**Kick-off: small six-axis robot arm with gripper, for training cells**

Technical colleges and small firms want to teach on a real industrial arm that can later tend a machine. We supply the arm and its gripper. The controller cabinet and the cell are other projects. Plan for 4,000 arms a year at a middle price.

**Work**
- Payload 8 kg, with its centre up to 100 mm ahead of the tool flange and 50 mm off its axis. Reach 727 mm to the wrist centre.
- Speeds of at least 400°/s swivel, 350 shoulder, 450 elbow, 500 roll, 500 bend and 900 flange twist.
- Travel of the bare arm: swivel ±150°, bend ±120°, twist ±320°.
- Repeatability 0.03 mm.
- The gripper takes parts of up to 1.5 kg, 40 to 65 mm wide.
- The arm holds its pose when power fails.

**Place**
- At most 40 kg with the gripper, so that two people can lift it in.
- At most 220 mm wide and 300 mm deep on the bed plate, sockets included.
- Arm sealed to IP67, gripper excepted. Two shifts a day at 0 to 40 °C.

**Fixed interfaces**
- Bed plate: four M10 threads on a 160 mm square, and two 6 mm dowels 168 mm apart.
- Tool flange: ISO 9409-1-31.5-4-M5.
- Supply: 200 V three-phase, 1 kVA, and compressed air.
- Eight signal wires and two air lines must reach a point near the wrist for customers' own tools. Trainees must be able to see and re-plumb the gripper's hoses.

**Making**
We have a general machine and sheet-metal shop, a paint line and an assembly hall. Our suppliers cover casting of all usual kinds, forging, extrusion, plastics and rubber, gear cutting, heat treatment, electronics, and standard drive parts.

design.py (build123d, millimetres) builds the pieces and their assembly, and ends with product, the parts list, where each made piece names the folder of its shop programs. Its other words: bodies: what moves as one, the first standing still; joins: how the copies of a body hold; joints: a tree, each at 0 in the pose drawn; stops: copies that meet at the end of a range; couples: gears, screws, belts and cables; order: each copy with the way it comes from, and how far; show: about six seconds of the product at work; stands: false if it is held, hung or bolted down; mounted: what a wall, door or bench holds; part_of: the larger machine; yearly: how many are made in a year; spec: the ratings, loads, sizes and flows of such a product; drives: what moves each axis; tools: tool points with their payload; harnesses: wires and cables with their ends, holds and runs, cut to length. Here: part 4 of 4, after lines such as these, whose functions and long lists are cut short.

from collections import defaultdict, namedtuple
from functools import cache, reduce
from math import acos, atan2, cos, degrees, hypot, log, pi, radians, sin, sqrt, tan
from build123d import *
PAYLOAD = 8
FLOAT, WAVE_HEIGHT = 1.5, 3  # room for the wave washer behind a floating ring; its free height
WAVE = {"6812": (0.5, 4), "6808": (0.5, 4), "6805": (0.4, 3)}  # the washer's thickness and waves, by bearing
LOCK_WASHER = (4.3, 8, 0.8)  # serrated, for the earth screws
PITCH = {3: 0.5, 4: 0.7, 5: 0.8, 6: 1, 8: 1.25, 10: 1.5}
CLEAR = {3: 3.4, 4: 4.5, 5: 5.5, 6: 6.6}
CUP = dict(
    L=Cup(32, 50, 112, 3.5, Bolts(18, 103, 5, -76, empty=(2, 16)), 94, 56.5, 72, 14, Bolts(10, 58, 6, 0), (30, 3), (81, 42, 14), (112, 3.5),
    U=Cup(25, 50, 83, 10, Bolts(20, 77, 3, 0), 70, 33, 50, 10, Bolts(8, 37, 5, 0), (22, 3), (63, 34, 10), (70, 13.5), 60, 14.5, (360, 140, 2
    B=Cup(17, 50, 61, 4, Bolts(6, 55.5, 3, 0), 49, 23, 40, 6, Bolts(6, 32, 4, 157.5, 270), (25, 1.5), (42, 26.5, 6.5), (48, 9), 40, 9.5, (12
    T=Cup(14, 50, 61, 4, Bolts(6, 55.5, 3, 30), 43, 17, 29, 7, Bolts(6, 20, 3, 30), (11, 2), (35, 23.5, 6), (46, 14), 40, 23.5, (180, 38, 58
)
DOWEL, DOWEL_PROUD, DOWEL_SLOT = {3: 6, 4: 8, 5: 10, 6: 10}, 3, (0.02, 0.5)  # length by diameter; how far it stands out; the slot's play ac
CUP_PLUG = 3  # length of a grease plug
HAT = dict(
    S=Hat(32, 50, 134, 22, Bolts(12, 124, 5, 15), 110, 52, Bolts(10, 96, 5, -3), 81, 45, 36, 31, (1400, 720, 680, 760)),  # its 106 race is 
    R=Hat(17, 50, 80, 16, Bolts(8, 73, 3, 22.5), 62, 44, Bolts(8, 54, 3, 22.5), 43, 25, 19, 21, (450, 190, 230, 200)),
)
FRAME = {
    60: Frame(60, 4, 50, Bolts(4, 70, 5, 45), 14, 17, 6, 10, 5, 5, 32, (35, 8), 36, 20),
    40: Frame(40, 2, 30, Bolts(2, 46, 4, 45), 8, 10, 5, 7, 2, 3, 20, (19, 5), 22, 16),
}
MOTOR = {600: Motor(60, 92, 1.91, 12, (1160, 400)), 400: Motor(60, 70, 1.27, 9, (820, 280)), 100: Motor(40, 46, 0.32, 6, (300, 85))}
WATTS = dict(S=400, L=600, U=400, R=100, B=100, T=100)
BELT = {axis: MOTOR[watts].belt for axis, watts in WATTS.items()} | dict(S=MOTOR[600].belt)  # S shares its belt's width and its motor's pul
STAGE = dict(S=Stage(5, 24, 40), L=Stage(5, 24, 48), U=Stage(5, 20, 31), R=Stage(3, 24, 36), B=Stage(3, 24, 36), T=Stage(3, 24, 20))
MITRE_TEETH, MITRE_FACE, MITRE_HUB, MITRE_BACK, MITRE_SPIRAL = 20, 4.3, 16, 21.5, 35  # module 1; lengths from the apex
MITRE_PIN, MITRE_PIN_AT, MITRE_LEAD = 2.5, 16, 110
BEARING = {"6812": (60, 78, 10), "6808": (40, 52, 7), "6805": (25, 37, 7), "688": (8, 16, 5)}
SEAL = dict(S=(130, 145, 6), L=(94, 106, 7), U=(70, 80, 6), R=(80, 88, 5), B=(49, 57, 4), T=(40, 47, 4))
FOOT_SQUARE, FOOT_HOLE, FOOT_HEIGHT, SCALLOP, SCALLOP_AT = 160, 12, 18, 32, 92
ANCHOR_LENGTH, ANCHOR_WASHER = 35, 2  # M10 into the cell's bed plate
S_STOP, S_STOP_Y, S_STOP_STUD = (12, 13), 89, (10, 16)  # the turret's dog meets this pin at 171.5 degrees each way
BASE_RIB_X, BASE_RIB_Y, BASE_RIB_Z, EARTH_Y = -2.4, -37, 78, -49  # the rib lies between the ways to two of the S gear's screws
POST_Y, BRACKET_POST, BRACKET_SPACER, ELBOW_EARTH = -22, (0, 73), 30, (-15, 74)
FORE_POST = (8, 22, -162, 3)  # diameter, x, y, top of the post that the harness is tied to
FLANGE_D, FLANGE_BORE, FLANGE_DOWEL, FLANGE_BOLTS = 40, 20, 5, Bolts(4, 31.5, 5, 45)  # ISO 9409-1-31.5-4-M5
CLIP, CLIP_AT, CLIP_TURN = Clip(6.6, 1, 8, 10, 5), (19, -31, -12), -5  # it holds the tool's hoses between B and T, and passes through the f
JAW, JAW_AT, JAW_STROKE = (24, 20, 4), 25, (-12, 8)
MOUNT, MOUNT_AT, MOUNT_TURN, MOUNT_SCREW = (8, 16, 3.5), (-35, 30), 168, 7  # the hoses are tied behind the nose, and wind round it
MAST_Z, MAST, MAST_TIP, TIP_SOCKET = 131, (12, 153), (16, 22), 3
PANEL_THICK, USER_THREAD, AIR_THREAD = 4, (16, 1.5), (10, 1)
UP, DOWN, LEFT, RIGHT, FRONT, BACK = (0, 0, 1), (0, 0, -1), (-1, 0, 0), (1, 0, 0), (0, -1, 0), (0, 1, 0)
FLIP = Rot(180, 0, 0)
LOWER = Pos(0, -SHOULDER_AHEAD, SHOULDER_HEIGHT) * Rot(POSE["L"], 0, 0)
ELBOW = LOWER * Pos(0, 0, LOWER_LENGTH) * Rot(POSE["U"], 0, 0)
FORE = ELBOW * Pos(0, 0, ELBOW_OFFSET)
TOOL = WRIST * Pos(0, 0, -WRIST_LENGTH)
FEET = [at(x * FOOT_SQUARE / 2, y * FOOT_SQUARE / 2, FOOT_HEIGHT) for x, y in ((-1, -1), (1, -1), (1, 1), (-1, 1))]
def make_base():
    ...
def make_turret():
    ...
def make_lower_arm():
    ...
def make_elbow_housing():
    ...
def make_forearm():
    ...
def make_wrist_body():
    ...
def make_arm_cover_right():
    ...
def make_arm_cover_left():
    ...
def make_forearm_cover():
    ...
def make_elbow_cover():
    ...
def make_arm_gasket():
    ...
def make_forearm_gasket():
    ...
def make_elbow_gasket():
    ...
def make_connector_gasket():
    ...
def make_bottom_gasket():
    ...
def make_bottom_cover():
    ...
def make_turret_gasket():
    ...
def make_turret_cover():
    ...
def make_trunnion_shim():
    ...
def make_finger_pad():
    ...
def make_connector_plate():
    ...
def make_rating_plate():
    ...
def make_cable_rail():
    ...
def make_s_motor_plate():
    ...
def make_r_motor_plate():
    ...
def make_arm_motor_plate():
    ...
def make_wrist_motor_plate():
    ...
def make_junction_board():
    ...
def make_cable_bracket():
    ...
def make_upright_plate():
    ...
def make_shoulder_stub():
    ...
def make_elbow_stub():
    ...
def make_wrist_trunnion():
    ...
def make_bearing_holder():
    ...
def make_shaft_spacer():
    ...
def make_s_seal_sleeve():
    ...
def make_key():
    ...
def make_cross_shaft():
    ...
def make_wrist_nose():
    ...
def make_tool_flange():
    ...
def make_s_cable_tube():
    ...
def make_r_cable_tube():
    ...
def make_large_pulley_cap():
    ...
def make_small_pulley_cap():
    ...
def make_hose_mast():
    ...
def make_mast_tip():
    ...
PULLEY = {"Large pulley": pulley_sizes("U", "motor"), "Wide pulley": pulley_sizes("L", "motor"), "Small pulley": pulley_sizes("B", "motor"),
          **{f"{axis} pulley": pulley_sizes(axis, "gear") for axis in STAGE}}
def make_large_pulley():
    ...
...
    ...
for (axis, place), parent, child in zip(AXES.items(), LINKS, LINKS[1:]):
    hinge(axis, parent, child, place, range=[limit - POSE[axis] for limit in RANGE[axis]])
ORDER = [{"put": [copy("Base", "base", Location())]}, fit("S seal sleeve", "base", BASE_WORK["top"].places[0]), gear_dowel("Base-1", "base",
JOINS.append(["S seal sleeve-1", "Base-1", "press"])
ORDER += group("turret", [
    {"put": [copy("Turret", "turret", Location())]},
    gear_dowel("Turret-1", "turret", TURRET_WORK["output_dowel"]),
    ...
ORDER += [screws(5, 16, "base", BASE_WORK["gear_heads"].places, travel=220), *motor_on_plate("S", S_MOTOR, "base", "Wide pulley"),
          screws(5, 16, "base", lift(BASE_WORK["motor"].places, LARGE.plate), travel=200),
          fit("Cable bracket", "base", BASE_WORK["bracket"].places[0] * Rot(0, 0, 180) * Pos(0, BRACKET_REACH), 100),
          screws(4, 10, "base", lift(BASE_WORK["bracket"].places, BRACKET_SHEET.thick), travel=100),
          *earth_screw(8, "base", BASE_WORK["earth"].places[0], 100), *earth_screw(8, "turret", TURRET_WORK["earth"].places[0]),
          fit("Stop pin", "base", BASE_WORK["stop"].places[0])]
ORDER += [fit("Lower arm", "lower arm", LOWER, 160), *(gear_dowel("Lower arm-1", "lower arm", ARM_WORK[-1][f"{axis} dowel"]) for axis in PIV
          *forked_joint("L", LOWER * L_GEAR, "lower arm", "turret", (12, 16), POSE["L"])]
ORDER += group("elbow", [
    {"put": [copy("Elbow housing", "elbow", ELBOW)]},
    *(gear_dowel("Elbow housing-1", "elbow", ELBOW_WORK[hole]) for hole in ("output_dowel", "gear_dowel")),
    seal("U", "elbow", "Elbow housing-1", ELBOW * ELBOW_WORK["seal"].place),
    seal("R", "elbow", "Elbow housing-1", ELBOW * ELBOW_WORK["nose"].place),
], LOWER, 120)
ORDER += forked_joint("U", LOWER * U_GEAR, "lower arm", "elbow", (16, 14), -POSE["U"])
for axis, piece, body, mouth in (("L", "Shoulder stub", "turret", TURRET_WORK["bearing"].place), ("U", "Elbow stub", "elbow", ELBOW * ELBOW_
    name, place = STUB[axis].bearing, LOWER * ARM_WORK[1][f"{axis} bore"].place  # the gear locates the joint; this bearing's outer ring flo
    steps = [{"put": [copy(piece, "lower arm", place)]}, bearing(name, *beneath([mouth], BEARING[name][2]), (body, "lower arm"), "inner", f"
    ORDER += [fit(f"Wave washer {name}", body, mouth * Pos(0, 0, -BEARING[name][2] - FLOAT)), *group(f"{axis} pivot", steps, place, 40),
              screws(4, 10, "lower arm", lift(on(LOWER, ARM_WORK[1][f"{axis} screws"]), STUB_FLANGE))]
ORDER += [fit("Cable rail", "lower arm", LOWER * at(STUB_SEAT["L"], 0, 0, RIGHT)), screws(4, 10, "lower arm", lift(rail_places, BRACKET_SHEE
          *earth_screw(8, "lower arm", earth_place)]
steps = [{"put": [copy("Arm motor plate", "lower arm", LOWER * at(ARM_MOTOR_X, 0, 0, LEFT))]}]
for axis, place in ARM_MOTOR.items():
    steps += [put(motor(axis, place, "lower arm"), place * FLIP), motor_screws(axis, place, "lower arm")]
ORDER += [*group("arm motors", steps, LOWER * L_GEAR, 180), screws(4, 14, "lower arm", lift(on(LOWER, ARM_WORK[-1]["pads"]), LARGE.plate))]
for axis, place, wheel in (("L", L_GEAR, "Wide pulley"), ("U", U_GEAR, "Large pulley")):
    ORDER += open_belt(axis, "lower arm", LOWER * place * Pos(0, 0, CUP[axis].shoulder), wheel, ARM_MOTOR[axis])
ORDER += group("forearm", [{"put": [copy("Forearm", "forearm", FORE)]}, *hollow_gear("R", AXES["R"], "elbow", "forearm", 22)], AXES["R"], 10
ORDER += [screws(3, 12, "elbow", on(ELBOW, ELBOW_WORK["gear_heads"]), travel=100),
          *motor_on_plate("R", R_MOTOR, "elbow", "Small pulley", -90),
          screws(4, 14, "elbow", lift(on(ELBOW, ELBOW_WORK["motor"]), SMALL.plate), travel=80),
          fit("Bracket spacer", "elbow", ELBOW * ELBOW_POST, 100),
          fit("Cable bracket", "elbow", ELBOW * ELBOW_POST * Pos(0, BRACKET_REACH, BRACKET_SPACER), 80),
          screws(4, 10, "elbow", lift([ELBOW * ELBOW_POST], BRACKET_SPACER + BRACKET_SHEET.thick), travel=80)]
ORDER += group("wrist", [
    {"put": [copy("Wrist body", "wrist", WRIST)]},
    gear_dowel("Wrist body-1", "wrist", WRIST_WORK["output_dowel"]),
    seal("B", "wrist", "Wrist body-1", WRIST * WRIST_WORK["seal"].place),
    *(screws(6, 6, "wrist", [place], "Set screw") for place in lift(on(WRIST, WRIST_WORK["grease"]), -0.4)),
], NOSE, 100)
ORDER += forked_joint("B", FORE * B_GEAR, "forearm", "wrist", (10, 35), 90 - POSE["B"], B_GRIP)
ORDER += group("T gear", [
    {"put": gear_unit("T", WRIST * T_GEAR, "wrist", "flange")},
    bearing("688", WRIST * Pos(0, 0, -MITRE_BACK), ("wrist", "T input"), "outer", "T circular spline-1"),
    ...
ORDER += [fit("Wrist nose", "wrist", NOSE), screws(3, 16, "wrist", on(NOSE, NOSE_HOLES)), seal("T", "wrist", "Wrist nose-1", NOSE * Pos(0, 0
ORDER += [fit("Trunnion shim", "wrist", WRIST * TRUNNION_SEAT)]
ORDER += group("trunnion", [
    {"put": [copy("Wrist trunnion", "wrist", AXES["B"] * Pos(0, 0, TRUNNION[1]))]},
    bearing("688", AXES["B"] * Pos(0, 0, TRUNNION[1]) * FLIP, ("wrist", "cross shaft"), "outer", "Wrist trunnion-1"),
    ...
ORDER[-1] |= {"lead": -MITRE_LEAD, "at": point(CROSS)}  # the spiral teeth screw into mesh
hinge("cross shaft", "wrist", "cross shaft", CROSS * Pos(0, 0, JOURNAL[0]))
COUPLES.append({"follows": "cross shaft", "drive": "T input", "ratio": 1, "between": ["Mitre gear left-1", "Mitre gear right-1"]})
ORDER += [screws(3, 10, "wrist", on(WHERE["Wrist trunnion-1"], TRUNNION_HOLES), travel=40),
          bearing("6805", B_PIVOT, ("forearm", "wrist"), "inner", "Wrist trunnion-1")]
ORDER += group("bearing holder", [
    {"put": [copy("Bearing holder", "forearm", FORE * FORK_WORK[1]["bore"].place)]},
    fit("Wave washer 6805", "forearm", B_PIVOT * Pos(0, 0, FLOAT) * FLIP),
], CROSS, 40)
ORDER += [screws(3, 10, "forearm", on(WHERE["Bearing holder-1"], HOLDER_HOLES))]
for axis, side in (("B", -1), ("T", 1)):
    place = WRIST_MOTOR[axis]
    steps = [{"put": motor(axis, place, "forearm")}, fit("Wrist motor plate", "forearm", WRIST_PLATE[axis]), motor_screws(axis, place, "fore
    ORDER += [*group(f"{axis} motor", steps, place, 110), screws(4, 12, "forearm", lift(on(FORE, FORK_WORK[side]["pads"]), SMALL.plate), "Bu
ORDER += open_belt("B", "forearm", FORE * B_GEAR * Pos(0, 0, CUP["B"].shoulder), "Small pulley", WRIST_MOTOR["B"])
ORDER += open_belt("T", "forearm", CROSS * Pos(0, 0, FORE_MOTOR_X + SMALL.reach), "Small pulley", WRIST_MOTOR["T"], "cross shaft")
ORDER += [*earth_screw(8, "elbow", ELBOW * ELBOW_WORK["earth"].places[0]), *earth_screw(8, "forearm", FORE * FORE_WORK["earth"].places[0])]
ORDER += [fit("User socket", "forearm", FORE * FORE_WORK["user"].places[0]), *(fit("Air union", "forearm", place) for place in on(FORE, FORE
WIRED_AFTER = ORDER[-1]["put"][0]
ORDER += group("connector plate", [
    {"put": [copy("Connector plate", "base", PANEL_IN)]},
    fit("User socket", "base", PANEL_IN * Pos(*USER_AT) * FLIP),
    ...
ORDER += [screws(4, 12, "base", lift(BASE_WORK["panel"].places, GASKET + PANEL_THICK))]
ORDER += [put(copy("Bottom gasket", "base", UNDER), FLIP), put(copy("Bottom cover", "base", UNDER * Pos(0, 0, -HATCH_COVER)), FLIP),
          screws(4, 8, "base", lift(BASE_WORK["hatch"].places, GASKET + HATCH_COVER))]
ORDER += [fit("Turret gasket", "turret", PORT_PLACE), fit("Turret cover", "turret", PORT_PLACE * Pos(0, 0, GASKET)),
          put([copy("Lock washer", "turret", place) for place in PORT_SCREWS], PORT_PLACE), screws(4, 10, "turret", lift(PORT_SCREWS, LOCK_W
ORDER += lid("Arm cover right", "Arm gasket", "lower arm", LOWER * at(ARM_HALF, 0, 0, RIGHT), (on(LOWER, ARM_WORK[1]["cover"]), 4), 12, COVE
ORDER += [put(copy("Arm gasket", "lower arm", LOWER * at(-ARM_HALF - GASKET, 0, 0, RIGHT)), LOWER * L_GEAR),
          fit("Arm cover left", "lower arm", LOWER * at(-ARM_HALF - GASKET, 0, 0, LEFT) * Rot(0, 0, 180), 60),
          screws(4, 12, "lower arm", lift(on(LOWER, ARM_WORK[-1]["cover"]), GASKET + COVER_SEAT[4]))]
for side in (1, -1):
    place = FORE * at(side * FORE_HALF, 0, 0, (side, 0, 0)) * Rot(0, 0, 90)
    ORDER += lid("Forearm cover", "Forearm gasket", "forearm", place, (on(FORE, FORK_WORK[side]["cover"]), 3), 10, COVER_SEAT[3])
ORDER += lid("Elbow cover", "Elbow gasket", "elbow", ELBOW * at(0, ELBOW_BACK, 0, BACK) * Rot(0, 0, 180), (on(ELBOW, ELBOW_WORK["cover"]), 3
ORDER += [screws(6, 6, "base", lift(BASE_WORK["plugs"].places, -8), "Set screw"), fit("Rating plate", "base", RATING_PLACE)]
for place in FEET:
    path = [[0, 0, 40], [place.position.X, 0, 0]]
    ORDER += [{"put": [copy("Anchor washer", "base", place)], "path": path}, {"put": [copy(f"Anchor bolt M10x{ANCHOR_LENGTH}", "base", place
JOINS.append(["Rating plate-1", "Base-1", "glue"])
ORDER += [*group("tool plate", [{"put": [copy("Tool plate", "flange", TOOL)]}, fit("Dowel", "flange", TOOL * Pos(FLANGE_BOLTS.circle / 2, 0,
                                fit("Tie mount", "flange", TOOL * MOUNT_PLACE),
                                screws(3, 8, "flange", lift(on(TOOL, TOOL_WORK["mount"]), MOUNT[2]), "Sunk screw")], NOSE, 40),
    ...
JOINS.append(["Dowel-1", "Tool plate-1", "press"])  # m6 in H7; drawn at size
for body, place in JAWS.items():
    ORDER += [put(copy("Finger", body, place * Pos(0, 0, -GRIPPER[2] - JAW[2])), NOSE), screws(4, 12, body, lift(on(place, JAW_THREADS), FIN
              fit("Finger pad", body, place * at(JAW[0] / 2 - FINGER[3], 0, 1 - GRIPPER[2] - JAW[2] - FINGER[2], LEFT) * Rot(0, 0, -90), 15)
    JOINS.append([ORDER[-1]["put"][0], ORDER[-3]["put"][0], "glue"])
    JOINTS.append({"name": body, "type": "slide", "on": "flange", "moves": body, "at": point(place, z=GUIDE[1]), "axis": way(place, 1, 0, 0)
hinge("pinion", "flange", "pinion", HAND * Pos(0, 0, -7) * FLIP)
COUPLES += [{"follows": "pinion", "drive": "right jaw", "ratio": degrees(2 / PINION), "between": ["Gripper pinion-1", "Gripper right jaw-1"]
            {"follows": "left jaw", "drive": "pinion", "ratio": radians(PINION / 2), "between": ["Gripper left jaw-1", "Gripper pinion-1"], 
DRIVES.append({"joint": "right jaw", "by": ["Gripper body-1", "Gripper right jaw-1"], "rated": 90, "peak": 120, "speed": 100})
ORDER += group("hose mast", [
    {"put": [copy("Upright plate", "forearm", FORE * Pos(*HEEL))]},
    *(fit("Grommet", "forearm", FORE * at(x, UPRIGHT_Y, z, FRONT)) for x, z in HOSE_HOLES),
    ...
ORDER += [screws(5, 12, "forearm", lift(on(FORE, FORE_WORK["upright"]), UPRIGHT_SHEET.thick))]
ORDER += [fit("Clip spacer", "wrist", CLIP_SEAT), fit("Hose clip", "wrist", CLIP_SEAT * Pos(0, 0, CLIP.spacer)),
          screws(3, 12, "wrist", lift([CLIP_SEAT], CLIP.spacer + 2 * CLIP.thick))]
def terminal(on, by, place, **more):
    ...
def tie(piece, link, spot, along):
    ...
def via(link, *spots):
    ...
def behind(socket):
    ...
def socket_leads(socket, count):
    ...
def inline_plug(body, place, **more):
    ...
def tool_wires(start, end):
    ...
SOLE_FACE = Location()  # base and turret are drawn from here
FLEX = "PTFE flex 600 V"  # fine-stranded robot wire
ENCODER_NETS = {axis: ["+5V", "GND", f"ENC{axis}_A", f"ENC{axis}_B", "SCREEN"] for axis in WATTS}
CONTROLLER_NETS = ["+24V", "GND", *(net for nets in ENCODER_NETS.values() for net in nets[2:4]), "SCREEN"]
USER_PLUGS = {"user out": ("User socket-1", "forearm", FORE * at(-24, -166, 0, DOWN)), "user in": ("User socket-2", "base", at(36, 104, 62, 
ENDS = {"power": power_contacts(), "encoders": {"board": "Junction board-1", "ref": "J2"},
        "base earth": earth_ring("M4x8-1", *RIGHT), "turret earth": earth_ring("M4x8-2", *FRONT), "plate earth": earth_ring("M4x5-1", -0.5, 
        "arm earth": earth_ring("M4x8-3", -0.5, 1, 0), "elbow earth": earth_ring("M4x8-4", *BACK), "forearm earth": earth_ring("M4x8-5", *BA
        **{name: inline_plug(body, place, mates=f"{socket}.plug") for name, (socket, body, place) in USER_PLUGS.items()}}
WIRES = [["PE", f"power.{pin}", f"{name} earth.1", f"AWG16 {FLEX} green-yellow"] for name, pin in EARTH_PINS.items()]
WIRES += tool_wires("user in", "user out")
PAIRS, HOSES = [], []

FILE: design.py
for k, (axis, watts) in enumerate(WATTS.items()):
    plugs = PLUGS[ENCODER_PIECE[axis]]
    for (kind, plug), place in zip(plugs.items(), motor_sockets(MOTOR[watts].frame)):
        ENDS[f"{axis} {kind}"] = terminal(ENCODER[axis], plug, WHERE[ENCODER[axis]] * place, keyed="by its size, the only one in its link")
    phase, amps = {600: ("AWG16", 4.2), 400: ("AWG20", 2.5), 100: ("AWG26", 0.9)}[watts]
    cores = [(f"{axis}_U", phase, "red", amps), (f"{axis}_V", phase, "white", amps), (f"{axis}_W", phase, "blue", amps), ("PE", phase, "green-yellow", 0),
             (f"{axis}_BRAKE+", "AWG26", "brown", 0.35), (f"{axis}_BRAKE-", "AWG26", "black", 0.35)]
    pins = ["power.1", "power.2", "power.3", "power.4", *(("brake.1", "brake.2") if "brake" in plugs else ("power.5", "power.6"))]
    WIRES += [[net, f"power.{6 * k + n + 1}", f"{axis} {pins[n]}", f"{size} {FLEX} {colour}", load] for n, (net, size, colour, load) in enumerate(cores)]
    signals = list(enumerate(zip(ENCODER_NETS[axis], ("red", "black", "blue", "white", "grey")), 1))
    WIRES += [[net, f"encoders.{5 * k + pin}", f"{axis} signal.{pin}", f"AWG28 {FLEX} {colour}", 0.07] for pin, (net, colour) in signals[:2]]
    PAIRS.append({"kind": "2x0.08 screened twisted pair robot cable with drain wire", "d": 2.2, "from": "encoders", "to": f"{axis} signal",
                  "cores": [[net, str(5 * k + pin), str(pin), colour, 0.02] for pin, (net, colour) in signals[2:]]})
for k in (1, 2):
    ENDS |= {f"air {end} {k}": terminal(f"Air union-{number}", "fitting", behind(f"Air union-{number}")) for end, number in (("out", k), ("in", k + 2))}
    HOSES.append({"kind": "PU hose", "d": 3, "from": f"air in {k}", "to": f"air out {k}"})

RAIL_X, RAIL_Y, RAIL_TIES = 91.5, 16, dict(shoulder=66, L=126, U=172, elbow=272)
HOLDS = {
    "box": {"at": point(SOLE_FACE, 26, 78, 28), "along": list(FRONT)},
    "base": tie("Cable bracket-1", SOLE_FACE, (BASE_RIB_X, -0.5, 56), UP),
    "turret": tie("Turret-1", SOLE_FACE, (0, 14.5, 283), UP),
    **{f"{name} rail": tie("Cable rail-1", LOWER, (RAIL_X, RAIL_Y, z), UP) for name, z in RAIL_TIES.items()},
    "elbow": tie("Cable bracket-2", ELBOW, (0, 33, 38), FRONT),
    "forearm": tie("Forearm-1", FORE, (FORE_POST[1], FORE_POST[2] + 9.5, -5), UP),
}
JOINT_RUNS = [  # S, L, U and R; a coil in the forearm's collar winds and unwinds with R
    ["base", 260, *via(SOLE_FACE, (0, 0, 170), (0, 2, 250)), "turret"],
    ["turret", 230, *via(SOLE_FACE, (0, 8, 306), (-2, -14, 325), (12, -36, 330)), *via(LOWER, (40, 0, -2), (72, 0, 2), (92, 8, 30)), "shoulder rail"],
    ["elbow rail", 258, *via(LOWER, (91, 8, 312), (81, 1, 339)), *via(ELBOW, (56, 0, 0), (37, 8, 8), (33, 28, 29), (28, 50, 48), (13, 64, 51), (1, 53, 41)), "elbow"],
    ["elbow", 290, *via(FORE, (0, -20, 0), (0, -85, 0), (4, -103, -2), (16, -116, 6), (0, -128, 22), (-23, -136, 0), (-12, -143, -22), (10, -149, -24)), "forearm"],
]
RUNS = [
    ["power", 85, *via(SOLE_FACE, (-8, 108, 58), (10, 98, 38)), "box"],
    ["encoders", 135, *via(SOLE_FACE, (4, 104, 110), (16, 102, 62), (22, 96, 33)), "box"],
    ["user in", 55, *via(SOLE_FACE, (34, 102, 42), (29, 92, 30)), "box"],
    ["air in 1", 85, *via(SOLE_FACE, (22, 112, 55), (25, 98, 35)), "box"],
    ["air in 2", 75, *via(SOLE_FACE, (24, 105, 35)), "box"],
    ["plate earth", 70, *via(SOLE_FACE, (6, 112, 26), (20, 96, 24)), "box"],
    ["box", 60, *via(SOLE_FACE, (24, 58, 24), (16, 54, 16), (9, 61, 19)), "S power"],
    ["box", 95, *via(SOLE_FACE, (20, 52, 20), (0, 50, 15), (-10, 66, 22)), "S signal"],
    ["box", 75, *via(SOLE_FACE, (18, 52, 24), (-6, 50, 21)), "S brake"],
    ["base", 90, *via(SOLE_FACE, (10, -6, 74), (28, -32, 77), (22, -47, 77)), "base earth"],
    ["turret", 52, *via(SOLE_FACE, (4, 16, 298), (11, 23, 295)), "turret earth"],
    ["box", 115, *via(SOLE_FACE, (22, 45, 22), (4, 12, 24)), "base"],
    *({"via": run, "cover": "braid"} for run in [*JOINT_RUNS, ["shoulder rail", 62, "L rail", 47, "U rail", 102, "elbow rail"]]),
    ["L rail", 65, *via(LOWER, (94, 22, 146), (98, 40, 148)), "L power"],
    ["L rail", 80, *via(LOWER, (92, 26, 146), (96, 44, 134), (90, 53, 125)), "L signal"],
    ["L rail", 55, *via(LOWER, (92, 25, 140), (92, 38, 127)), "L brake"],
    ["L rail", 75, *via(LOWER, (94, 20, 140), (96, 32, 136), (86, 37, 114)), "arm earth"],
    ["U rail", 75, *via(LOWER, (88, 28, 200), (76, 46, 208)), "U power"],
    ["U rail", 80, *via(LOWER, (86, 28, 194), (70, 51, 190)), "U signal"],
    ["U rail", 60, *via(LOWER, (87, 27, 189), (72, 40, 188)), "U brake"],
    ["elbow", 90, *via(ELBOW, (-8, 18, 36), (-21, 28, 28), (-26, 52, 17), (-24, 65, 13)), "R power"],
    ["elbow", 115, *via(ELBOW, (-11, 13, 36), (-26, 22, 22), (-29, 50, 6), (-24, 64, 2)), "R signal"],
    ["elbow", 85, *via(ELBOW, (-8, 18, 39), (-20, 22, 42), (-21, 42, 45), (-16, 51, 54)), "elbow earth"],
    ["forearm", 90, *via(FORE, (14, -156, 11), (-10, -157, 8), (-31, -159, 7)), "forearm earth"],
    ["forearm", 80, *via(FORE, (28, -157, 12), (37, -168, 6), (38, -178, -13)), "B power"],
    ["forearm", 105, *via(FORE, (32, -153, 15), (44, -160, 0), (40, -178, -25)), "B signal"],
    ["forearm", 95, *via(FORE, (14, -162, 14), (-12, -174, 14), (-35, -181, 16)), "T power"],
    ["forearm", 105, *via(FORE, (14, -162, 18), (-12, -172, 22), (-35, -182, 24)), "T signal"],
    ["forearm", 100, *via(FORE, (14, -162, 16), (-12, -173, 18), (-35, -181, 20)), "T brake"],
    ["forearm", 90, *via(FORE, (14, -158, 11), (2, -168, 0), (-10, -168, -16), (-22, -166, -14)), "user out"],
    ["forearm", 70, *via(FORE, (14, -155, 14), (-6, -159, 20)), "air out 1"],
    ["forearm", 47, *via(FORE, (18, -156, 18)), "air out 2"],
]
LEADS = {"user out": [65, *via(FORE, (-6, -141, 31), (-21, -160, 22))], "user in": [50, *via(SOLE_FACE, (25, 116, 80), (34, 106, 78))]}
HARNESSES = [
    {"name": "Arm", "after": WIRED_AFTER, "ends": ENDS, "holds": HOLDS, "runs": RUNS, "wires": WIRES, "cables": PAIRS + HOSES},
    *({"name": socket, "after": socket, "ends": {"socket": socket_leads(socket, 8), "plug": inline_plug(body, place * FLIP, mates=f"Arm.{name}")},
       "runs": [["socket", *LEADS[name], "plug"]], "wires": tool_wires("socket", "plug")} for name, (socket, body, place) in USER_PLUGS.items()),
    {"name": "Encoder socket", "after": "Connector gasket-1",
     "ends": {"socket": socket_leads("Encoder socket-1", len(CONTROLLER_NETS)), "board": {"board": "Junction board-1", "ref": "J1", "fitted_in_place": True}},
     "runs": [{"via": ["socket", 75, *via(SOLE_FACE, (24, 112, 103), (18, 104, 120), (4, 108, 133)), "board"], "cover": "twisted"}],
     "wires": [[net, f"socket.{pin}", f"board.{pin}", f"AWG26 {colour}", 0.2] for pin, (net, colour) in enumerate(zip(CONTROLLER_NETS, ["orange", "black", *["blue", "white"] * 6, "grey"]), 1)]},
    {"name": "Tool hoses", "cables": [hose | {"kind": "black PU hose"} for hose in HOSES],
     "ends": {f"air {end} {k}": terminal(f"{piece}-{k}", "fitting", WHERE[f"{piece}-{k}"] * Pos(0, 0, height))
              for k in (1, 2) for end, piece, height in (("in", "Air union", UNION_HEIGHT), ("out", "Air fitting", FITTING_HEIGHT))},
     "holds": {"pair": {"at": point(FORE, -19, -105, 82), "along": way(FORE, *BACK)},
               "mast": tie("Hose mast-1", FORE, (-9.5, -105, MAST_Z + 2), FRONT),
               "middle": tie("Hose mast-1", FORE, (-9.5, -160, MAST_Z + 2), FRONT),
               "tip": tie("Mast tip-1", FORE, (0, -232, MAST_Z + (MAST_TIP[0] + CLIP.bore) / 2), (0.25, -1, -0.25)),
               "wrist": {"by": "Hose clip-1", "at": point(WHERE["Hose clip-1"], CLIP.reach, 0, CLIP.bore / 2 + CLIP.thick), "along": way(WHERE["Hose clip-1"], *FRONT)},
               "tool": tie("Tie mount-1", WHERE["Tie mount-1"], (0, 0, MOUNT[2] + 4), (0, -1, -0.35))},
     "runs": [["air in 1", 66, *via(FORE, (-14, -150, 77)), "pair"], ["air in 2", 76, *via(FORE, (8, -151, 77), (-11, -128, 80)), "pair"],
              ["pair", 148, *via(FORE, (-20, -73, 84), (-20, -53, 91), (-20, -45, 109), (-20, -53, 127), (-20, -73, 134)), "mast"],
              {"via": ["mast", 55, "middle", 75, "tip"], "cover": "grey spiral"},
              # The bow from the mast is the slack for B. The loop round the tool plate's corner is the slack for a full turn of T each way.
              {"via": ["tip", 260, *via(TOOL, (0, 90, 182), (20, 42, 168), (40, 0, 145), (44, -32, 108)),
                       "wrist", 280, *via(TOOL, (24, -54, 30), (18, -75, 9), (4, -92, -5), (-20, -96, -11), (-44, -84, -9), (-56, -56, 1), (-52, -20, 9)), "tool"], "cover": "grey sleeve"},
              ["tool", 98, *via(TOOL, (-36, 41, 3), (-48, 47, -2), (-61, 37, -3), (-64, 18, 2), (-60, -2, 7)), "air out 1"],
              ["tool", 70, *via(TOOL, (-36, 41, 3), (-46, 47, 0), (-56, 38, 2), (-58, 21, 6)), "air out 2"]]},
]


# ================================================================ the pieces
BLUE = "#123f8c paint"
MADE = {  # piece: material, finish
    **dict.fromkeys(["Base", "Turret", "Lower arm", "Elbow housing", "Forearm", "Wrist body"], ("aluminium A356", BLUE)),
    **dict.fromkeys(["Arm cover right", "Arm cover left", "Forearm cover", "Elbow cover"], ("aluminium A380", BLUE)),
    **dict.fromkeys(["Arm gasket", "Forearm gasket", "Elbow gasket"], ("foam", "black rubber")),
    **dict.fromkeys(["Connector gasket", "Bottom gasket", "Turret gasket", "Finger pad"], ("rubber NBR", "black rubber")),
    **dict.fromkeys(["S motor plate", "Arm motor plate", "R motor plate", "Wrist motor plate"], ("aluminium 6061-T6", "aluminium")),
    "Bottom cover": ("steel DC01", "zinc steel"),
    "Turret cover": ("steel DC01", BLUE),
    "Trunnion shim": ("stainless steel 304", "stainless steel"),
    **dict.fromkeys(["Cable rail", "Cable bracket"], ("mild steel S235", "zinc steel")),
    **dict.fromkeys(["Shoulder stub", "Elbow stub", "Cross shaft"], ("steel C45", "blackened steel")),
    **dict.fromkeys(["Wrist trunnion", "Bearing holder", "Hose mast"], ("aluminium 7075-T6", "aluminium")),
    **dict.fromkeys([*PULLEY, "Large pulley cap", "Small pulley cap", "Tool plate"], ("aluminium 6061-T6", "aluminium")),
    **dict.fromkeys(["S cable tube", "R cable tube"], ("acetal (POM)", "white plastic")),
    "Mast tip": ("acetal (POM)", "black plastic"),
    "Wrist nose": ("aluminium 6061-T6", BLUE),
    "Tool flange": ("stainless steel 303", "stainless steel"),
    **dict.fromkeys(["Connector plate", "Upright plate"], ("aluminium 5052-H32", BLUE)),
    "Rating plate": ("aluminium 5052-H32", "aluminium"),
    "Finger": ("aluminium 6063-T6", "aluminium"),
    "Junction board": ("FR4", "green plastic"),
    "S seal sleeve": ("stainless steel 420", "stainless steel"),
    "Shaft spacer": ("free-cutting steel 11SMnPb30", "blackened steel"),
}


def threads(*features):
    return [{"male": False, "d": f.size, "pitch": PITCH[f.size], "from": point(place, frame=Location()), "to": point(place, z=-f.depth, frame=Location())}
            for f in features for place in f.places]


def stud(d, pitch, length):
    return [{"male": True, "d": d, "pitch": pitch, "from": [0, 0, 0], "to": [0, 0, -length]}]


def bought(name, finish, grams, tapped=(), **more):
    return {"bought": name, "finish": finish, "grams": grams, **({"threads": tapped} if tapped else {}), **more}


PIECES = {name: {"folder": name.lower().replace(" ", "_"), "material": material, "finish": finish} for name, (material, finish) in MADE.items()}
for name in PLACES:
    kind, _, size = name.rpartition(" ")
    if standard := {"Screw": "ISO4762", "Earth screw": "ISO4762", "Anchor bolt": "ISO4762", "Button screw": "ISO7380", "Sunk screw": "ISO10642", "Set screw": "ISO4026"}.get(kind):
        PIECES[name] = {"bought": f"{standard} {size}", "finish": "zinc steel" if kind == "Earth screw" else "blackened steel"}
PIECES["Anchor bolt M10x35"] |= {"finish": "zinc steel", "hosted": True}  # they go into the cell's bed plate
for name, sizes in BEARING.items():
    label = f"sealed ball bearing {name}-2RS, {sizes[0]} x {sizes[1]} x {sizes[2]}"
    PIECES |= {f"Bearing {name} {which}": {"bought": label, "finish": "steel", "material": "bearing steel 100Cr6"} for which in ("outer", "inner")}
    if f"Wave washer {name}" in PLACES:
        thick, waves = WAVE[name]
        PIECES[f"Wave washer {name}"] = {"bought": f"wave washer for a {sizes[1]} bearing bore, {thick} thick, {waves} waves, free height {WAVE_HEIGHT}", "finish": "steel", "material": "spring steel", "flexible": True}
for axis, gear in (HAT | CUP).items():
    label = f"strain wave reducer unit, size {gear.size}, {gear.ratio}:1, greased and sealed, {'hollow shaft' if axis in HAT else 'input shaft'}, crossed roller output bearing"
    tapped = {"circular spline": threads(hat_threads(gear))} if axis in HAT else {"flexspline": threads(cup_threads(gear))}
    if axis in "LUB":
        tapped["wave generator"] = threads(end_thread(WATTS[axis], gear.shoulder))
    if axis in CUP and gear.ports:
        tapped["circular spline"] = threads(cup_ports(gear)[0])
    for part, grams in zip(("circular spline", "output bearing", "flexspline", "wave generator"), gear.grams):
        PIECES[f"{axis} {part}"] = bought(label, "steel", grams, tapped.get(part), material="alloy steel 42CrMo4")
    stage, sizes = STAGE[axis], SEAL[axis]
    teeth = round(2 * SPAN[axis] / stage.pitch + (stage.motor + stage.gear) / 2 + ((stage.gear - stage.motor) / (2 * pi)) ** 2 * stage.pitch / SPAN[axis])
    PIECES[f"{axis} belt"] = {"bought": f"toothed belt HTD {teeth * stage.pitch}-{stage.pitch}M-{BELT[axis]}, high-power grade", "finish": "black rubber", "material": "rubber CR"}
    PIECES[f"{axis} seal"] = {"bought": f"radial shaft seal {sizes[0]} x {sizes[1]} x {sizes[2]}, NBR", "finish": "black rubber", "material": "rubber NBR"}
for watts, unit in MOTOR.items():
    label, frame, large = f"AC servo motor 200 V {watts} W with 24 V brake and batteryless multi-turn absolute encoder", FRAME[unit.frame], unit.frame == 60
    PIECES |= {
        f"Stator {watts} W": bought(label, "black paint", unit.grams[0], threads(motor_threads(frame)), material="mild steel S235"),
        f"Rotor {watts} W": bought(label, "steel", unit.grams[1], threads(end_thread(watts, frame.reach)), material="steel C45"),
        f"Rotor bearing {watts} W": bought(label, "steel", 35 if large else 6, material="bearing steel 100Cr6"),
        f"Brake {watts} W": bought(label, "zinc steel", 500 if large else 170, material="mild steel S235"),
        **{ENCODER_PIECE[axis]: bought(label, "black plastic", 70 if large else 30, material="PBT-GF30 V0") for axis in WATTS if WATTS[axis] == watts},
    }
ANCHORS = [f"Anchor bolt M10x35-{k + 1}" for k in range(len(FEET))]
GRIPPER_NAME = "rack and pinion parallel gripper, pneumatic cylinder, bore 16, stroke 40"
PIECES |= {
    **{f"Mitre gear {hand}": bought(f"hardened spiral mitre gear, {hand} hand, module 1, 20 teeth, bore 8", "blackened steel", 16, material="case-hardening steel 16MnCr5") for hand in ("left", "right")},
    "Spring pin": bought(f"coiled spring pin ISO 8750 {MITRE_PIN} x {MITRE_HUB}", "steel", 0.4),
    "Lock washer": bought("serrated lock washer DIN 6798 A for M4", "zinc steel", 0.1),
    "Stop pin": bought(f"steel stop pin 12 x 13 with urethane sleeve and M{S_STOP_STUD[0]} stud", "black plastic", 16, stud(S_STOP_STUD[0], PITCH[S_STOP_STUD[0]], S_STOP_STUD[1]), material="alloy steel 42CrMo4"),
    "Key": bought("parallel key DIN 6885 A 2 x 2 x 5", "steel", 0.15, material="steel C45"),
    "Stop pad": bought("rubber buffer 24 x 5, 90 Shore A, with M5 stud", "black rubber", 6, stud(5, PITCH[5], 6)),
    "Grommet": bought("rubber grommet for a 12 hole in 5 sheet, bore 9", "black rubber", 0.6, material="rubber NBR"),
    "Tie mount": bought("screw-on cable tie mount for M3", "black plastic", 0.4),
    "Hose clip": bought("nylon P-clip for a 6.4 to 6.8 bundle, 8 wide, for M3", "black plastic", 0.5, material="PA6"),
    "Clip spacer": bought(f"nylon spacer for M3, 6 x {CLIP.spacer}", "black plastic", 0.1, material="PA6"),
    "Power socket": bought("heavy-duty panel socket size 16 B, 40 crimp contacts and two earth terminals, 500 V 16 A, IP67", "grey paint", 210),
    "Encoder socket": bought("M12 panel socket with leads, 17 poles, screened, 30 V 1.5 A, M16 x 1.5", "nickel", 20, stud(*USER_THREAD, SOCKET_DEPTH)),
    "User socket": bought("M12 panel socket with leads, 8 poles, 30 V 2 A, M16 x 1.5", "nickel", 18, stud(*USER_THREAD, SOCKET_DEPTH)),
    "Air union": bought("push-in bulkhead union for 3 hose, M10 x 1", "nickel", 10, stud(*AIR_THREAD, SOCKET_DEPTH)),
    "Air fitting": bought("push-in fitting for 3 hose, M5", "nickel", 3, stud(5, PITCH[5], 4)),
    "Standoff": bought("hexagon standoff M3 x 10, male and female", "brass", 2, stud(3, PITCH[3], PANEL_THICK) + threads(STANDOFF_THREAD)),
    "Gripper body": bought(GRIPPER_NAME, "#8c8578 paint", 420, threads(GRIPPER_THREADS), material="aluminium 6061-T6"),
    **dict.fromkeys(["Gripper right jaw", "Gripper left jaw"], bought(GRIPPER_NAME, "steel", 90, threads(JAW_THREADS), material="stainless steel 420")),
    "Gripper pinion": bought(GRIPPER_NAME, "steel", 4, material="steel C45"),
    "Bracket spacer": bought(f"hexagon standoff M4 x {BRACKET_SPACER}, male and female", "zinc steel", 9, stud(4, PITCH[4], 8) + threads(spacer_thread(BRACKET_SPACER))),
    **{f"Gear dowel {d}x{length}": {"bought": f"ISO2338 {d}x{length}"} for d, length in DOWEL.items()},
    "Anchor washer": {"bought": "ISO7089 M10"},
    "Dowel": bought(f"flatted locating pin {FLANGE_DOWEL} x {TOOL_DOWEL[1]}, with press-in shank", "steel", 1.4, material="alloy steel 42CrMo4"),
}


def placed(piece, shape):
    return [BED * place * shape for place in PLACES[piece]]


if __name__ == "__main__":
    assembly = Compound(children=[
        *placed("Base", make_base()),  # Base
        *placed("Turret", make_turret()),  # Turret
        *placed("S cable tube", make_s_cable_tube()),  # S cable tube
        *placed("S pulley", make_s_pulley()),  # S pulley
        *placed("S motor plate", make_s_motor_plate()),  # S motor plate
        *placed("Large pulley", make_large_pulley()),  # Large pulley
        *placed("Large pulley cap", make_large_pulley_cap()),  # Large pulley cap
        *placed("Cable bracket", make_cable_bracket()),  # Cable bracket
        *placed("Lower arm", make_lower_arm()),  # Lower arm
        *placed("Elbow housing", make_elbow_housing()),  # Elbow housing
        *placed("Shoulder stub", make_shoulder_stub()),  # Shoulder stub
        *placed("Elbow stub", make_elbow_stub()),  # Elbow stub
        *placed("Cable rail", make_cable_rail()),  # Cable rail
        *placed("Arm motor plate", make_arm_motor_plate()),  # Arm motor plate
        *placed("Forearm", make_forearm()),  # Forearm
        *placed("R cable tube", make_r_cable_tube()),  # R cable tube
        *placed("R pulley", make_r_pulley()),  # R pulley
        *placed("R motor plate", make_r_motor_plate()),  # R motor plate
        *placed("Small pulley", make_small_pulley()),  # Small pulley
        *placed("Small pulley cap", make_small_pulley_cap()),  # Small pulley cap
        *placed("Wrist body", make_wrist_body()),  # Wrist body
        *placed("Tool flange", make_tool_flange()),  # Tool flange
        *placed("Wrist nose", make_wrist_nose()),  # Wrist nose
        *placed("Wrist trunnion", make_wrist_trunnion()),  # Wrist trunnion
        *placed("Cross shaft", make_cross_shaft()),  # Cross shaft
        *placed("Bearing holder", make_bearing_holder()),  # Bearing holder
        *placed("Wrist motor plate", make_wrist_motor_plate()),  # Wrist motor plate
        *placed("B pulley", make_b_pulley()),  # B pulley
        *placed("T pulley", make_t_pulley()),  # T pulley
        *placed("Connector plate", make_connector_plate()),  # Connector plate
        *placed("Junction board", make_junction_board()),  # Junction board
        *placed("Connector gasket", make_connector_gasket()),  # Connector gasket
        *placed("Bottom gasket", make_bottom_gasket()),  # Bottom gasket
        *placed("Bottom cover", make_bottom_cover()),  # Bottom cover
        *placed("Arm gasket", make_arm_gasket()),  # Arm gasket
        *placed("Arm cover right", make_arm_cover_right()),  # Arm cover right
        *placed("Arm cover left", make_arm_cover_left()),  # Arm cover left
        *placed("Forearm gasket", make_forearm_gasket()),  # Forearm gasket
        *placed("Forearm cover", make_forearm_cover()),  # Forearm cover
        *placed("Elbow gasket", make_elbow_gasket()),  # Elbow gasket
        *placed("Elbow cover", make_elbow_cover()),  # Elbow cover
        *placed("Rating plate", make_rating_plate()),  # Rating plate
        *placed("Tool plate", make_tool_plate()),  # Tool plate
        *placed("Finger", make_finger()),  # Finger
        *placed("Upright plate", make_upright_plate()),  # Upright plate
        *placed("Hose mast", make_hose_mast()),  # Hose mast
        *placed("Mast tip", make_mast_tip()),  # Mast tip
        *placed("Wide pulley", make_wide_pulley()),  # Wide pulley
        *placed("L pulley", make_l_pulley()),  # L pulley
        *placed("U pulley", make_u_pulley()),  # U pulley
        *placed("Trunnion shim", make_trunnion_shim()),  # Trunnion shim
        *placed("Turret gasket", make_turret_gasket()),  # Turret gasket
        *placed("Turret cover", make_turret_cover()),  # Turret cover
        *placed("Finger pad", make_finger_pad()),  # Finger pad
        *placed("S seal sleeve", make_s_seal_sleeve()),  # S seal sleeve
        *placed("Shaft spacer", make_shaft_spacer()),  # Shaft spacer
        *placed("Gear dowel 3x6", make_pin(3, DOWEL[3])),  # Gear dowel 3x6
        *placed("Gear dowel 4x8", make_pin(4, DOWEL[4])),  # Gear dowel 4x8
        *placed("Gear dowel 5x10", make_pin(5, DOWEL[5])),  # Gear dowel 5x10
        *placed("Gear dowel 6x10", make_pin(6, DOWEL[6])),  # Gear dowel 6x10
        *placed("Stop pin", make_stop_pin()),  # Stop pin
        *placed("Wave washer 6812", make_wave_washer("6812")),  # Wave washer 6812
        *placed("Wave washer 6808", make_wave_washer("6808")),  # Wave washer 6808
        *placed("Wave washer 6805", make_wave_washer("6805")),  # Wave washer 6805
        *placed("Encoder socket", make_user_socket()),  # Encoder socket
        *placed("Lock washer", sleeve(*LOCK_WASHER[:2], 0, LOCK_WASHER[2])),  # Lock washer
        *placed("Bearing 6812 outer", make_bearing("6812", outer=True)),  # Bearing 6812 outer
        *placed("Bearing 6812 inner", make_bearing("6812", outer=False)),  # Bearing 6812 inner
        *placed("L seal", make_seal("L")),  # L seal
        *placed("S circular spline", make_circular_spline("S")),  # S circular spline
        *placed("S output bearing", make_output_bearing("S")),  # S output bearing
        *placed("S flexspline", make_flexspline("S")),  # S flexspline
        *placed("S wave generator", make_wave_generator("S")),  # S wave generator
        *placed("S seal", make_seal("S")),  # S seal
        *placed("Stop pad", make_stop_pad()),  # Stop pad
        *placed("Stator 400 W", make_stator(400)),  # Stator 400 W
        *placed("Rotor 400 W", make_rotor(400)),  # Rotor 400 W
        *placed("Rotor bearing 400 W", make_rotor_bearing(60)),  # Rotor bearing 400 W
        *placed("Brake 400 W", make_brake(60)),  # Brake 400 W
        *placed("Encoder 400 W", make_encoder("S")),  # Encoder 400 W

        *placed("S belt", make_belt("S")),  # S belt
        *placed("L circular spline", make_circular_spline("L")),  # L circular spline
        *placed("L output bearing", make_output_bearing("L")),  # L output bearing
        *placed("L flexspline", make_flexspline("L")),  # L flexspline
        *placed("L wave generator", make_wave_generator("L")),  # L wave generator
        *placed("Bearing 6808 outer", make_bearing("6808", outer=True)),  # Bearing 6808 outer
        *placed("Bearing 6808 inner", make_bearing("6808", outer=False)),  # Bearing 6808 inner
        *placed("U seal", make_seal("U")),  # U seal
        *placed("R seal", make_seal("R")),  # R seal
        *placed("U circular spline", make_circular_spline("U")),  # U circular spline
        *placed("U output bearing", make_output_bearing("U")),  # U output bearing
        *placed("U flexspline", make_flexspline("U")),  # U flexspline
        *placed("U wave generator", make_wave_generator("U")),  # U wave generator
        *placed("Stator 600 W", make_stator(600)),  # Stator 600 W
        *placed("Rotor 600 W", make_rotor(600)),  # Rotor 600 W
        *placed("Rotor bearing 600 W", make_rotor_bearing(60)),  # Rotor bearing 600 W
        *placed("Brake 600 W", make_brake(60)),  # Brake 600 W
        *placed("Encoder 600 W", make_encoder("L")),  # Encoder 600 W
        *placed("L belt", make_belt("L")),  # L belt
        *placed("U belt", make_belt("U")),  # U belt
        *placed("R circular spline", make_circular_spline("R")),  # R circular spline
        *placed("R output bearing", make_output_bearing("R")),  # R output bearing
        *placed("R flexspline", make_flexspline("R")),  # R flexspline
        *placed("R wave generator", make_wave_generator("R")),  # R wave generator
        *placed("Stator 100 W", make_stator(100)),  # Stator 100 W
        *placed("Rotor 100 W", make_rotor(100)),  # Rotor 100 W
        *placed("Rotor bearing 100 W", make_rotor_bearing(40)),  # Rotor bearing 100 W
        *placed("Brake 100 W", make_brake(40)),  # Brake 100 W
        *placed("Encoder 100 W", make_encoder("R")),  # Encoder 100 W
        *placed("T encoder 100 W", make_encoder("T")),  # T encoder 100 W
        *placed("R belt", make_belt("R")),  # R belt
        *placed("Bracket spacer", make_spacer(BRACKET_SPACER)),  # Bracket spacer
        *placed("B seal", make_seal("B")),  # B seal
        *placed("B circular spline", make_circular_spline("B")),  # B circular spline
        *placed("B output bearing", make_output_bearing("B")),  # B output bearing
        *placed("B flexspline", make_flexspline("B")),  # B flexspline
        *placed("B wave generator", make_wave_generator("B")),  # B wave generator
        *placed("T circular spline", make_circular_spline("T")),  # T circular spline
        *placed("T output bearing", make_output_bearing("T")),  # T output bearing
        *placed("T flexspline", make_flexspline("T")),  # T flexspline
        *placed("T wave generator", make_wave_generator("T")),  # T wave generator
        *placed("Mitre gear right", make_mitre_gear(1)),  # Mitre gear right
        *placed("Mitre gear left", make_mitre_gear(-1)),  # Mitre gear left
        *placed("Spring pin", make_pin(MITRE_PIN, MITRE_HUB)),  # Spring pin
        *placed("T seal", make_seal("T")),  # T seal
        *placed("Bearing 688 outer", make_bearing("688", outer=True)),  # Bearing 688 outer
        *placed("Bearing 688 inner", make_bearing("688", outer=False)),  # Bearing 688 inner
        *placed("Key", make_key()),  # Key
        *placed("Bearing 6805 outer", make_bearing("6805", outer=True)),  # Bearing 6805 outer
        *placed("Bearing 6805 inner", make_bearing("6805", outer=False)),  # Bearing 6805 inner
        *placed("B belt", make_belt("B")),  # B belt
        *placed("T belt", make_belt("T")),  # T belt
        *placed("User socket", make_user_socket()),  # User socket
        *placed("Air union", make_air_union()),  # Air union
        *placed("Power socket", make_power_socket()),  # Power socket
        *placed("Standoff", make_standoff()),  # Standoff
        *placed("Anchor washer", sleeve(10.5, 20, 0, ANCHOR_WASHER)),  # Anchor washer
        *placed("Dowel", make_dowel()),  # Dowel
        *placed("Tie mount", make_tie_mount()),  # Tie mount
        *placed("Hose clip", make_hose_clip()),  # Hose clip
        *placed("Clip spacer", sleeve(CLEAR[3], 6, 0, CLIP.spacer)),  # Clip spacer
        *placed("Gripper body", make_gripper_body()),  # Gripper body
        *placed("Gripper pinion", make_gripper_pinion()),  # Gripper pinion
        *placed("Gripper right jaw", make_gripper_jaw()),  # Gripper right jaw
        *placed("Gripper left jaw", make_gripper_jaw()),  # Gripper left jaw
        *placed("Air fitting", make_air_fitting()),  # Air fitting
        *placed("Grommet", make_grommet()),  # Grommet
        *placed("Anchor bolt M10x35", make_screw(10, 35)),  # Anchor bolt M10x35
        *placed("Earth screw M4x8", make_screw(4, 8)),  # Earth screw M4x8
        *placed("Earth screw M4x5", make_screw(4, 5)),  # Earth screw M4x5
        *placed("Button screw M4x12", make_button_screw(4, 12)),  # Button screw M4x12
        *placed("Button screw M5x16", make_button_screw(5, 16)),  # Button screw M5x16
        *placed("Screw M3x6", make_screw(3, 6)),  # Screw M3x6
        *placed("Screw M3x10", make_screw(3, 10)),  # Screw M3x10
        *placed("Screw M3x12", make_screw(3, 12)),  # Screw M3x12
        *placed("Screw M3x16", make_screw(3, 16)),  # Screw M3x16
        *placed("Screw M3x22", make_screw(3, 22)),  # Screw M3x22
        *placed("Screw M4x8", make_screw(4, 8)),  # Screw M4x8
        *placed("Screw M4x10", make_screw(4, 10)),  # Screw M4x10
        *placed("Screw M4x12", make_screw(4, 12)),  # Screw M4x12
        *placed("Screw M4x14", make_screw(4, 14)),  # Screw M4x14
        *placed("Screw M4x30", make_screw(4, 30)),  # Screw M4x30
        *placed("Screw M4x35", make_screw(4, 35)),  # Screw M4x35
        *placed("Screw M5x12", make_screw(5, 12)),  # Screw M5x12
        *placed("Screw M5x14", make_screw(5, 14)),  # Screw M5x14
        *placed("Screw M5x16", make_screw(5, 16)),  # Screw M5x16
        *placed("Screw M5x30", make_screw(5, 30)),  # Screw M5x30
        *placed("Screw M6x14", make_screw(6, 14)),  # Screw M6x14
        *placed("Screw M6x16", make_screw(6, 16)),  # Screw M6x16
        *placed("Set screw M4x3", make_set_screw(4, CUP_PLUG)),  # Set screw M4x3
        *placed("Set screw M3x5", make_set_screw(3, 5)),  # Set screw M3x5
        *placed("Set screw M4x6", make_set_screw(4, 6)),  # Set screw M4x6
        *placed("Set screw M6x6", make_set_screw(6, 6)),  # Set screw M6x6
        *placed("Sunk screw M3x8", make_sunk_screw(3, 8)),  # Sunk screw M3x8
        *placed("Sunk screw M4x25", make_sunk_screw(4, 25)),  # Sunk screw M4x25
        *placed("Sunk screw M5x12", make_sunk_screw(5, 12)),  # Sunk screw M5x12
        *placed("Sunk screw M5x16", make_sunk_screw(5, 16)),  # Sunk screw M5x16
    ])

product = {
    "name": "Six-axis industrial robot arm, 8 kg payload, with gripper",
    "yearly": 4000,
    "pieces": PIECES,
    "bodies": dict(BODIES),
    "joins": JOINS,
    "joints": JOINTS,
    "couples": COUPLES,
    "stops": [{"joint": "right jaw", "at": JAW_STROKE[1], "between": ["Gripper right jaw-1", "Gripper body-1"]}],
    "drives": DRIVES,
    "tools": [{"on": "Tool flange-1", "at": point(TOOL), "payload_kg": PAYLOAD}],
    "harnesses": HARNESSES,
    "order": ORDER,
    "show": [
        {"move": {"S": -45, "L": 45, "U": 15, "B": -60, "T": -45, "right jaw": 8}, "seconds": 1.3},
        {"move": {"right jaw": -12}, "seconds": 0.4},
        {"move": {"S": 0, "L": 15, "U": -25, "R": 90, "B": -60, "T": -120}, "seconds": 1.3},
        {"move": {"S": 70, "L": 55, "U": 0, "R": 0, "B": -55, "T": -70}, "seconds": 1.4},
        {"move": {"right jaw": 8}, "seconds": 0.4},
        {"move": {"S": 0, "L": 0, "U": 0, "B": 0, "T": 0, "right jaw": 0}, "seconds": 1.4},
    ],
    "stands": False,
    "part_of": "robot training cell",
    "mounted": ["Base-1", *ANCHORS],
    "spec": {
        "grams": 32000 + 1300,  # the arm, and an estimate for tool and hose mast
        "volts": 200,
        "watts": 1000,
        "mates": [["Tool flange-1", f"PCD {FLANGE_BOLTS.circle}"], ["Base-1", f"holes {FOOT_SQUARE}"]],
    },
}
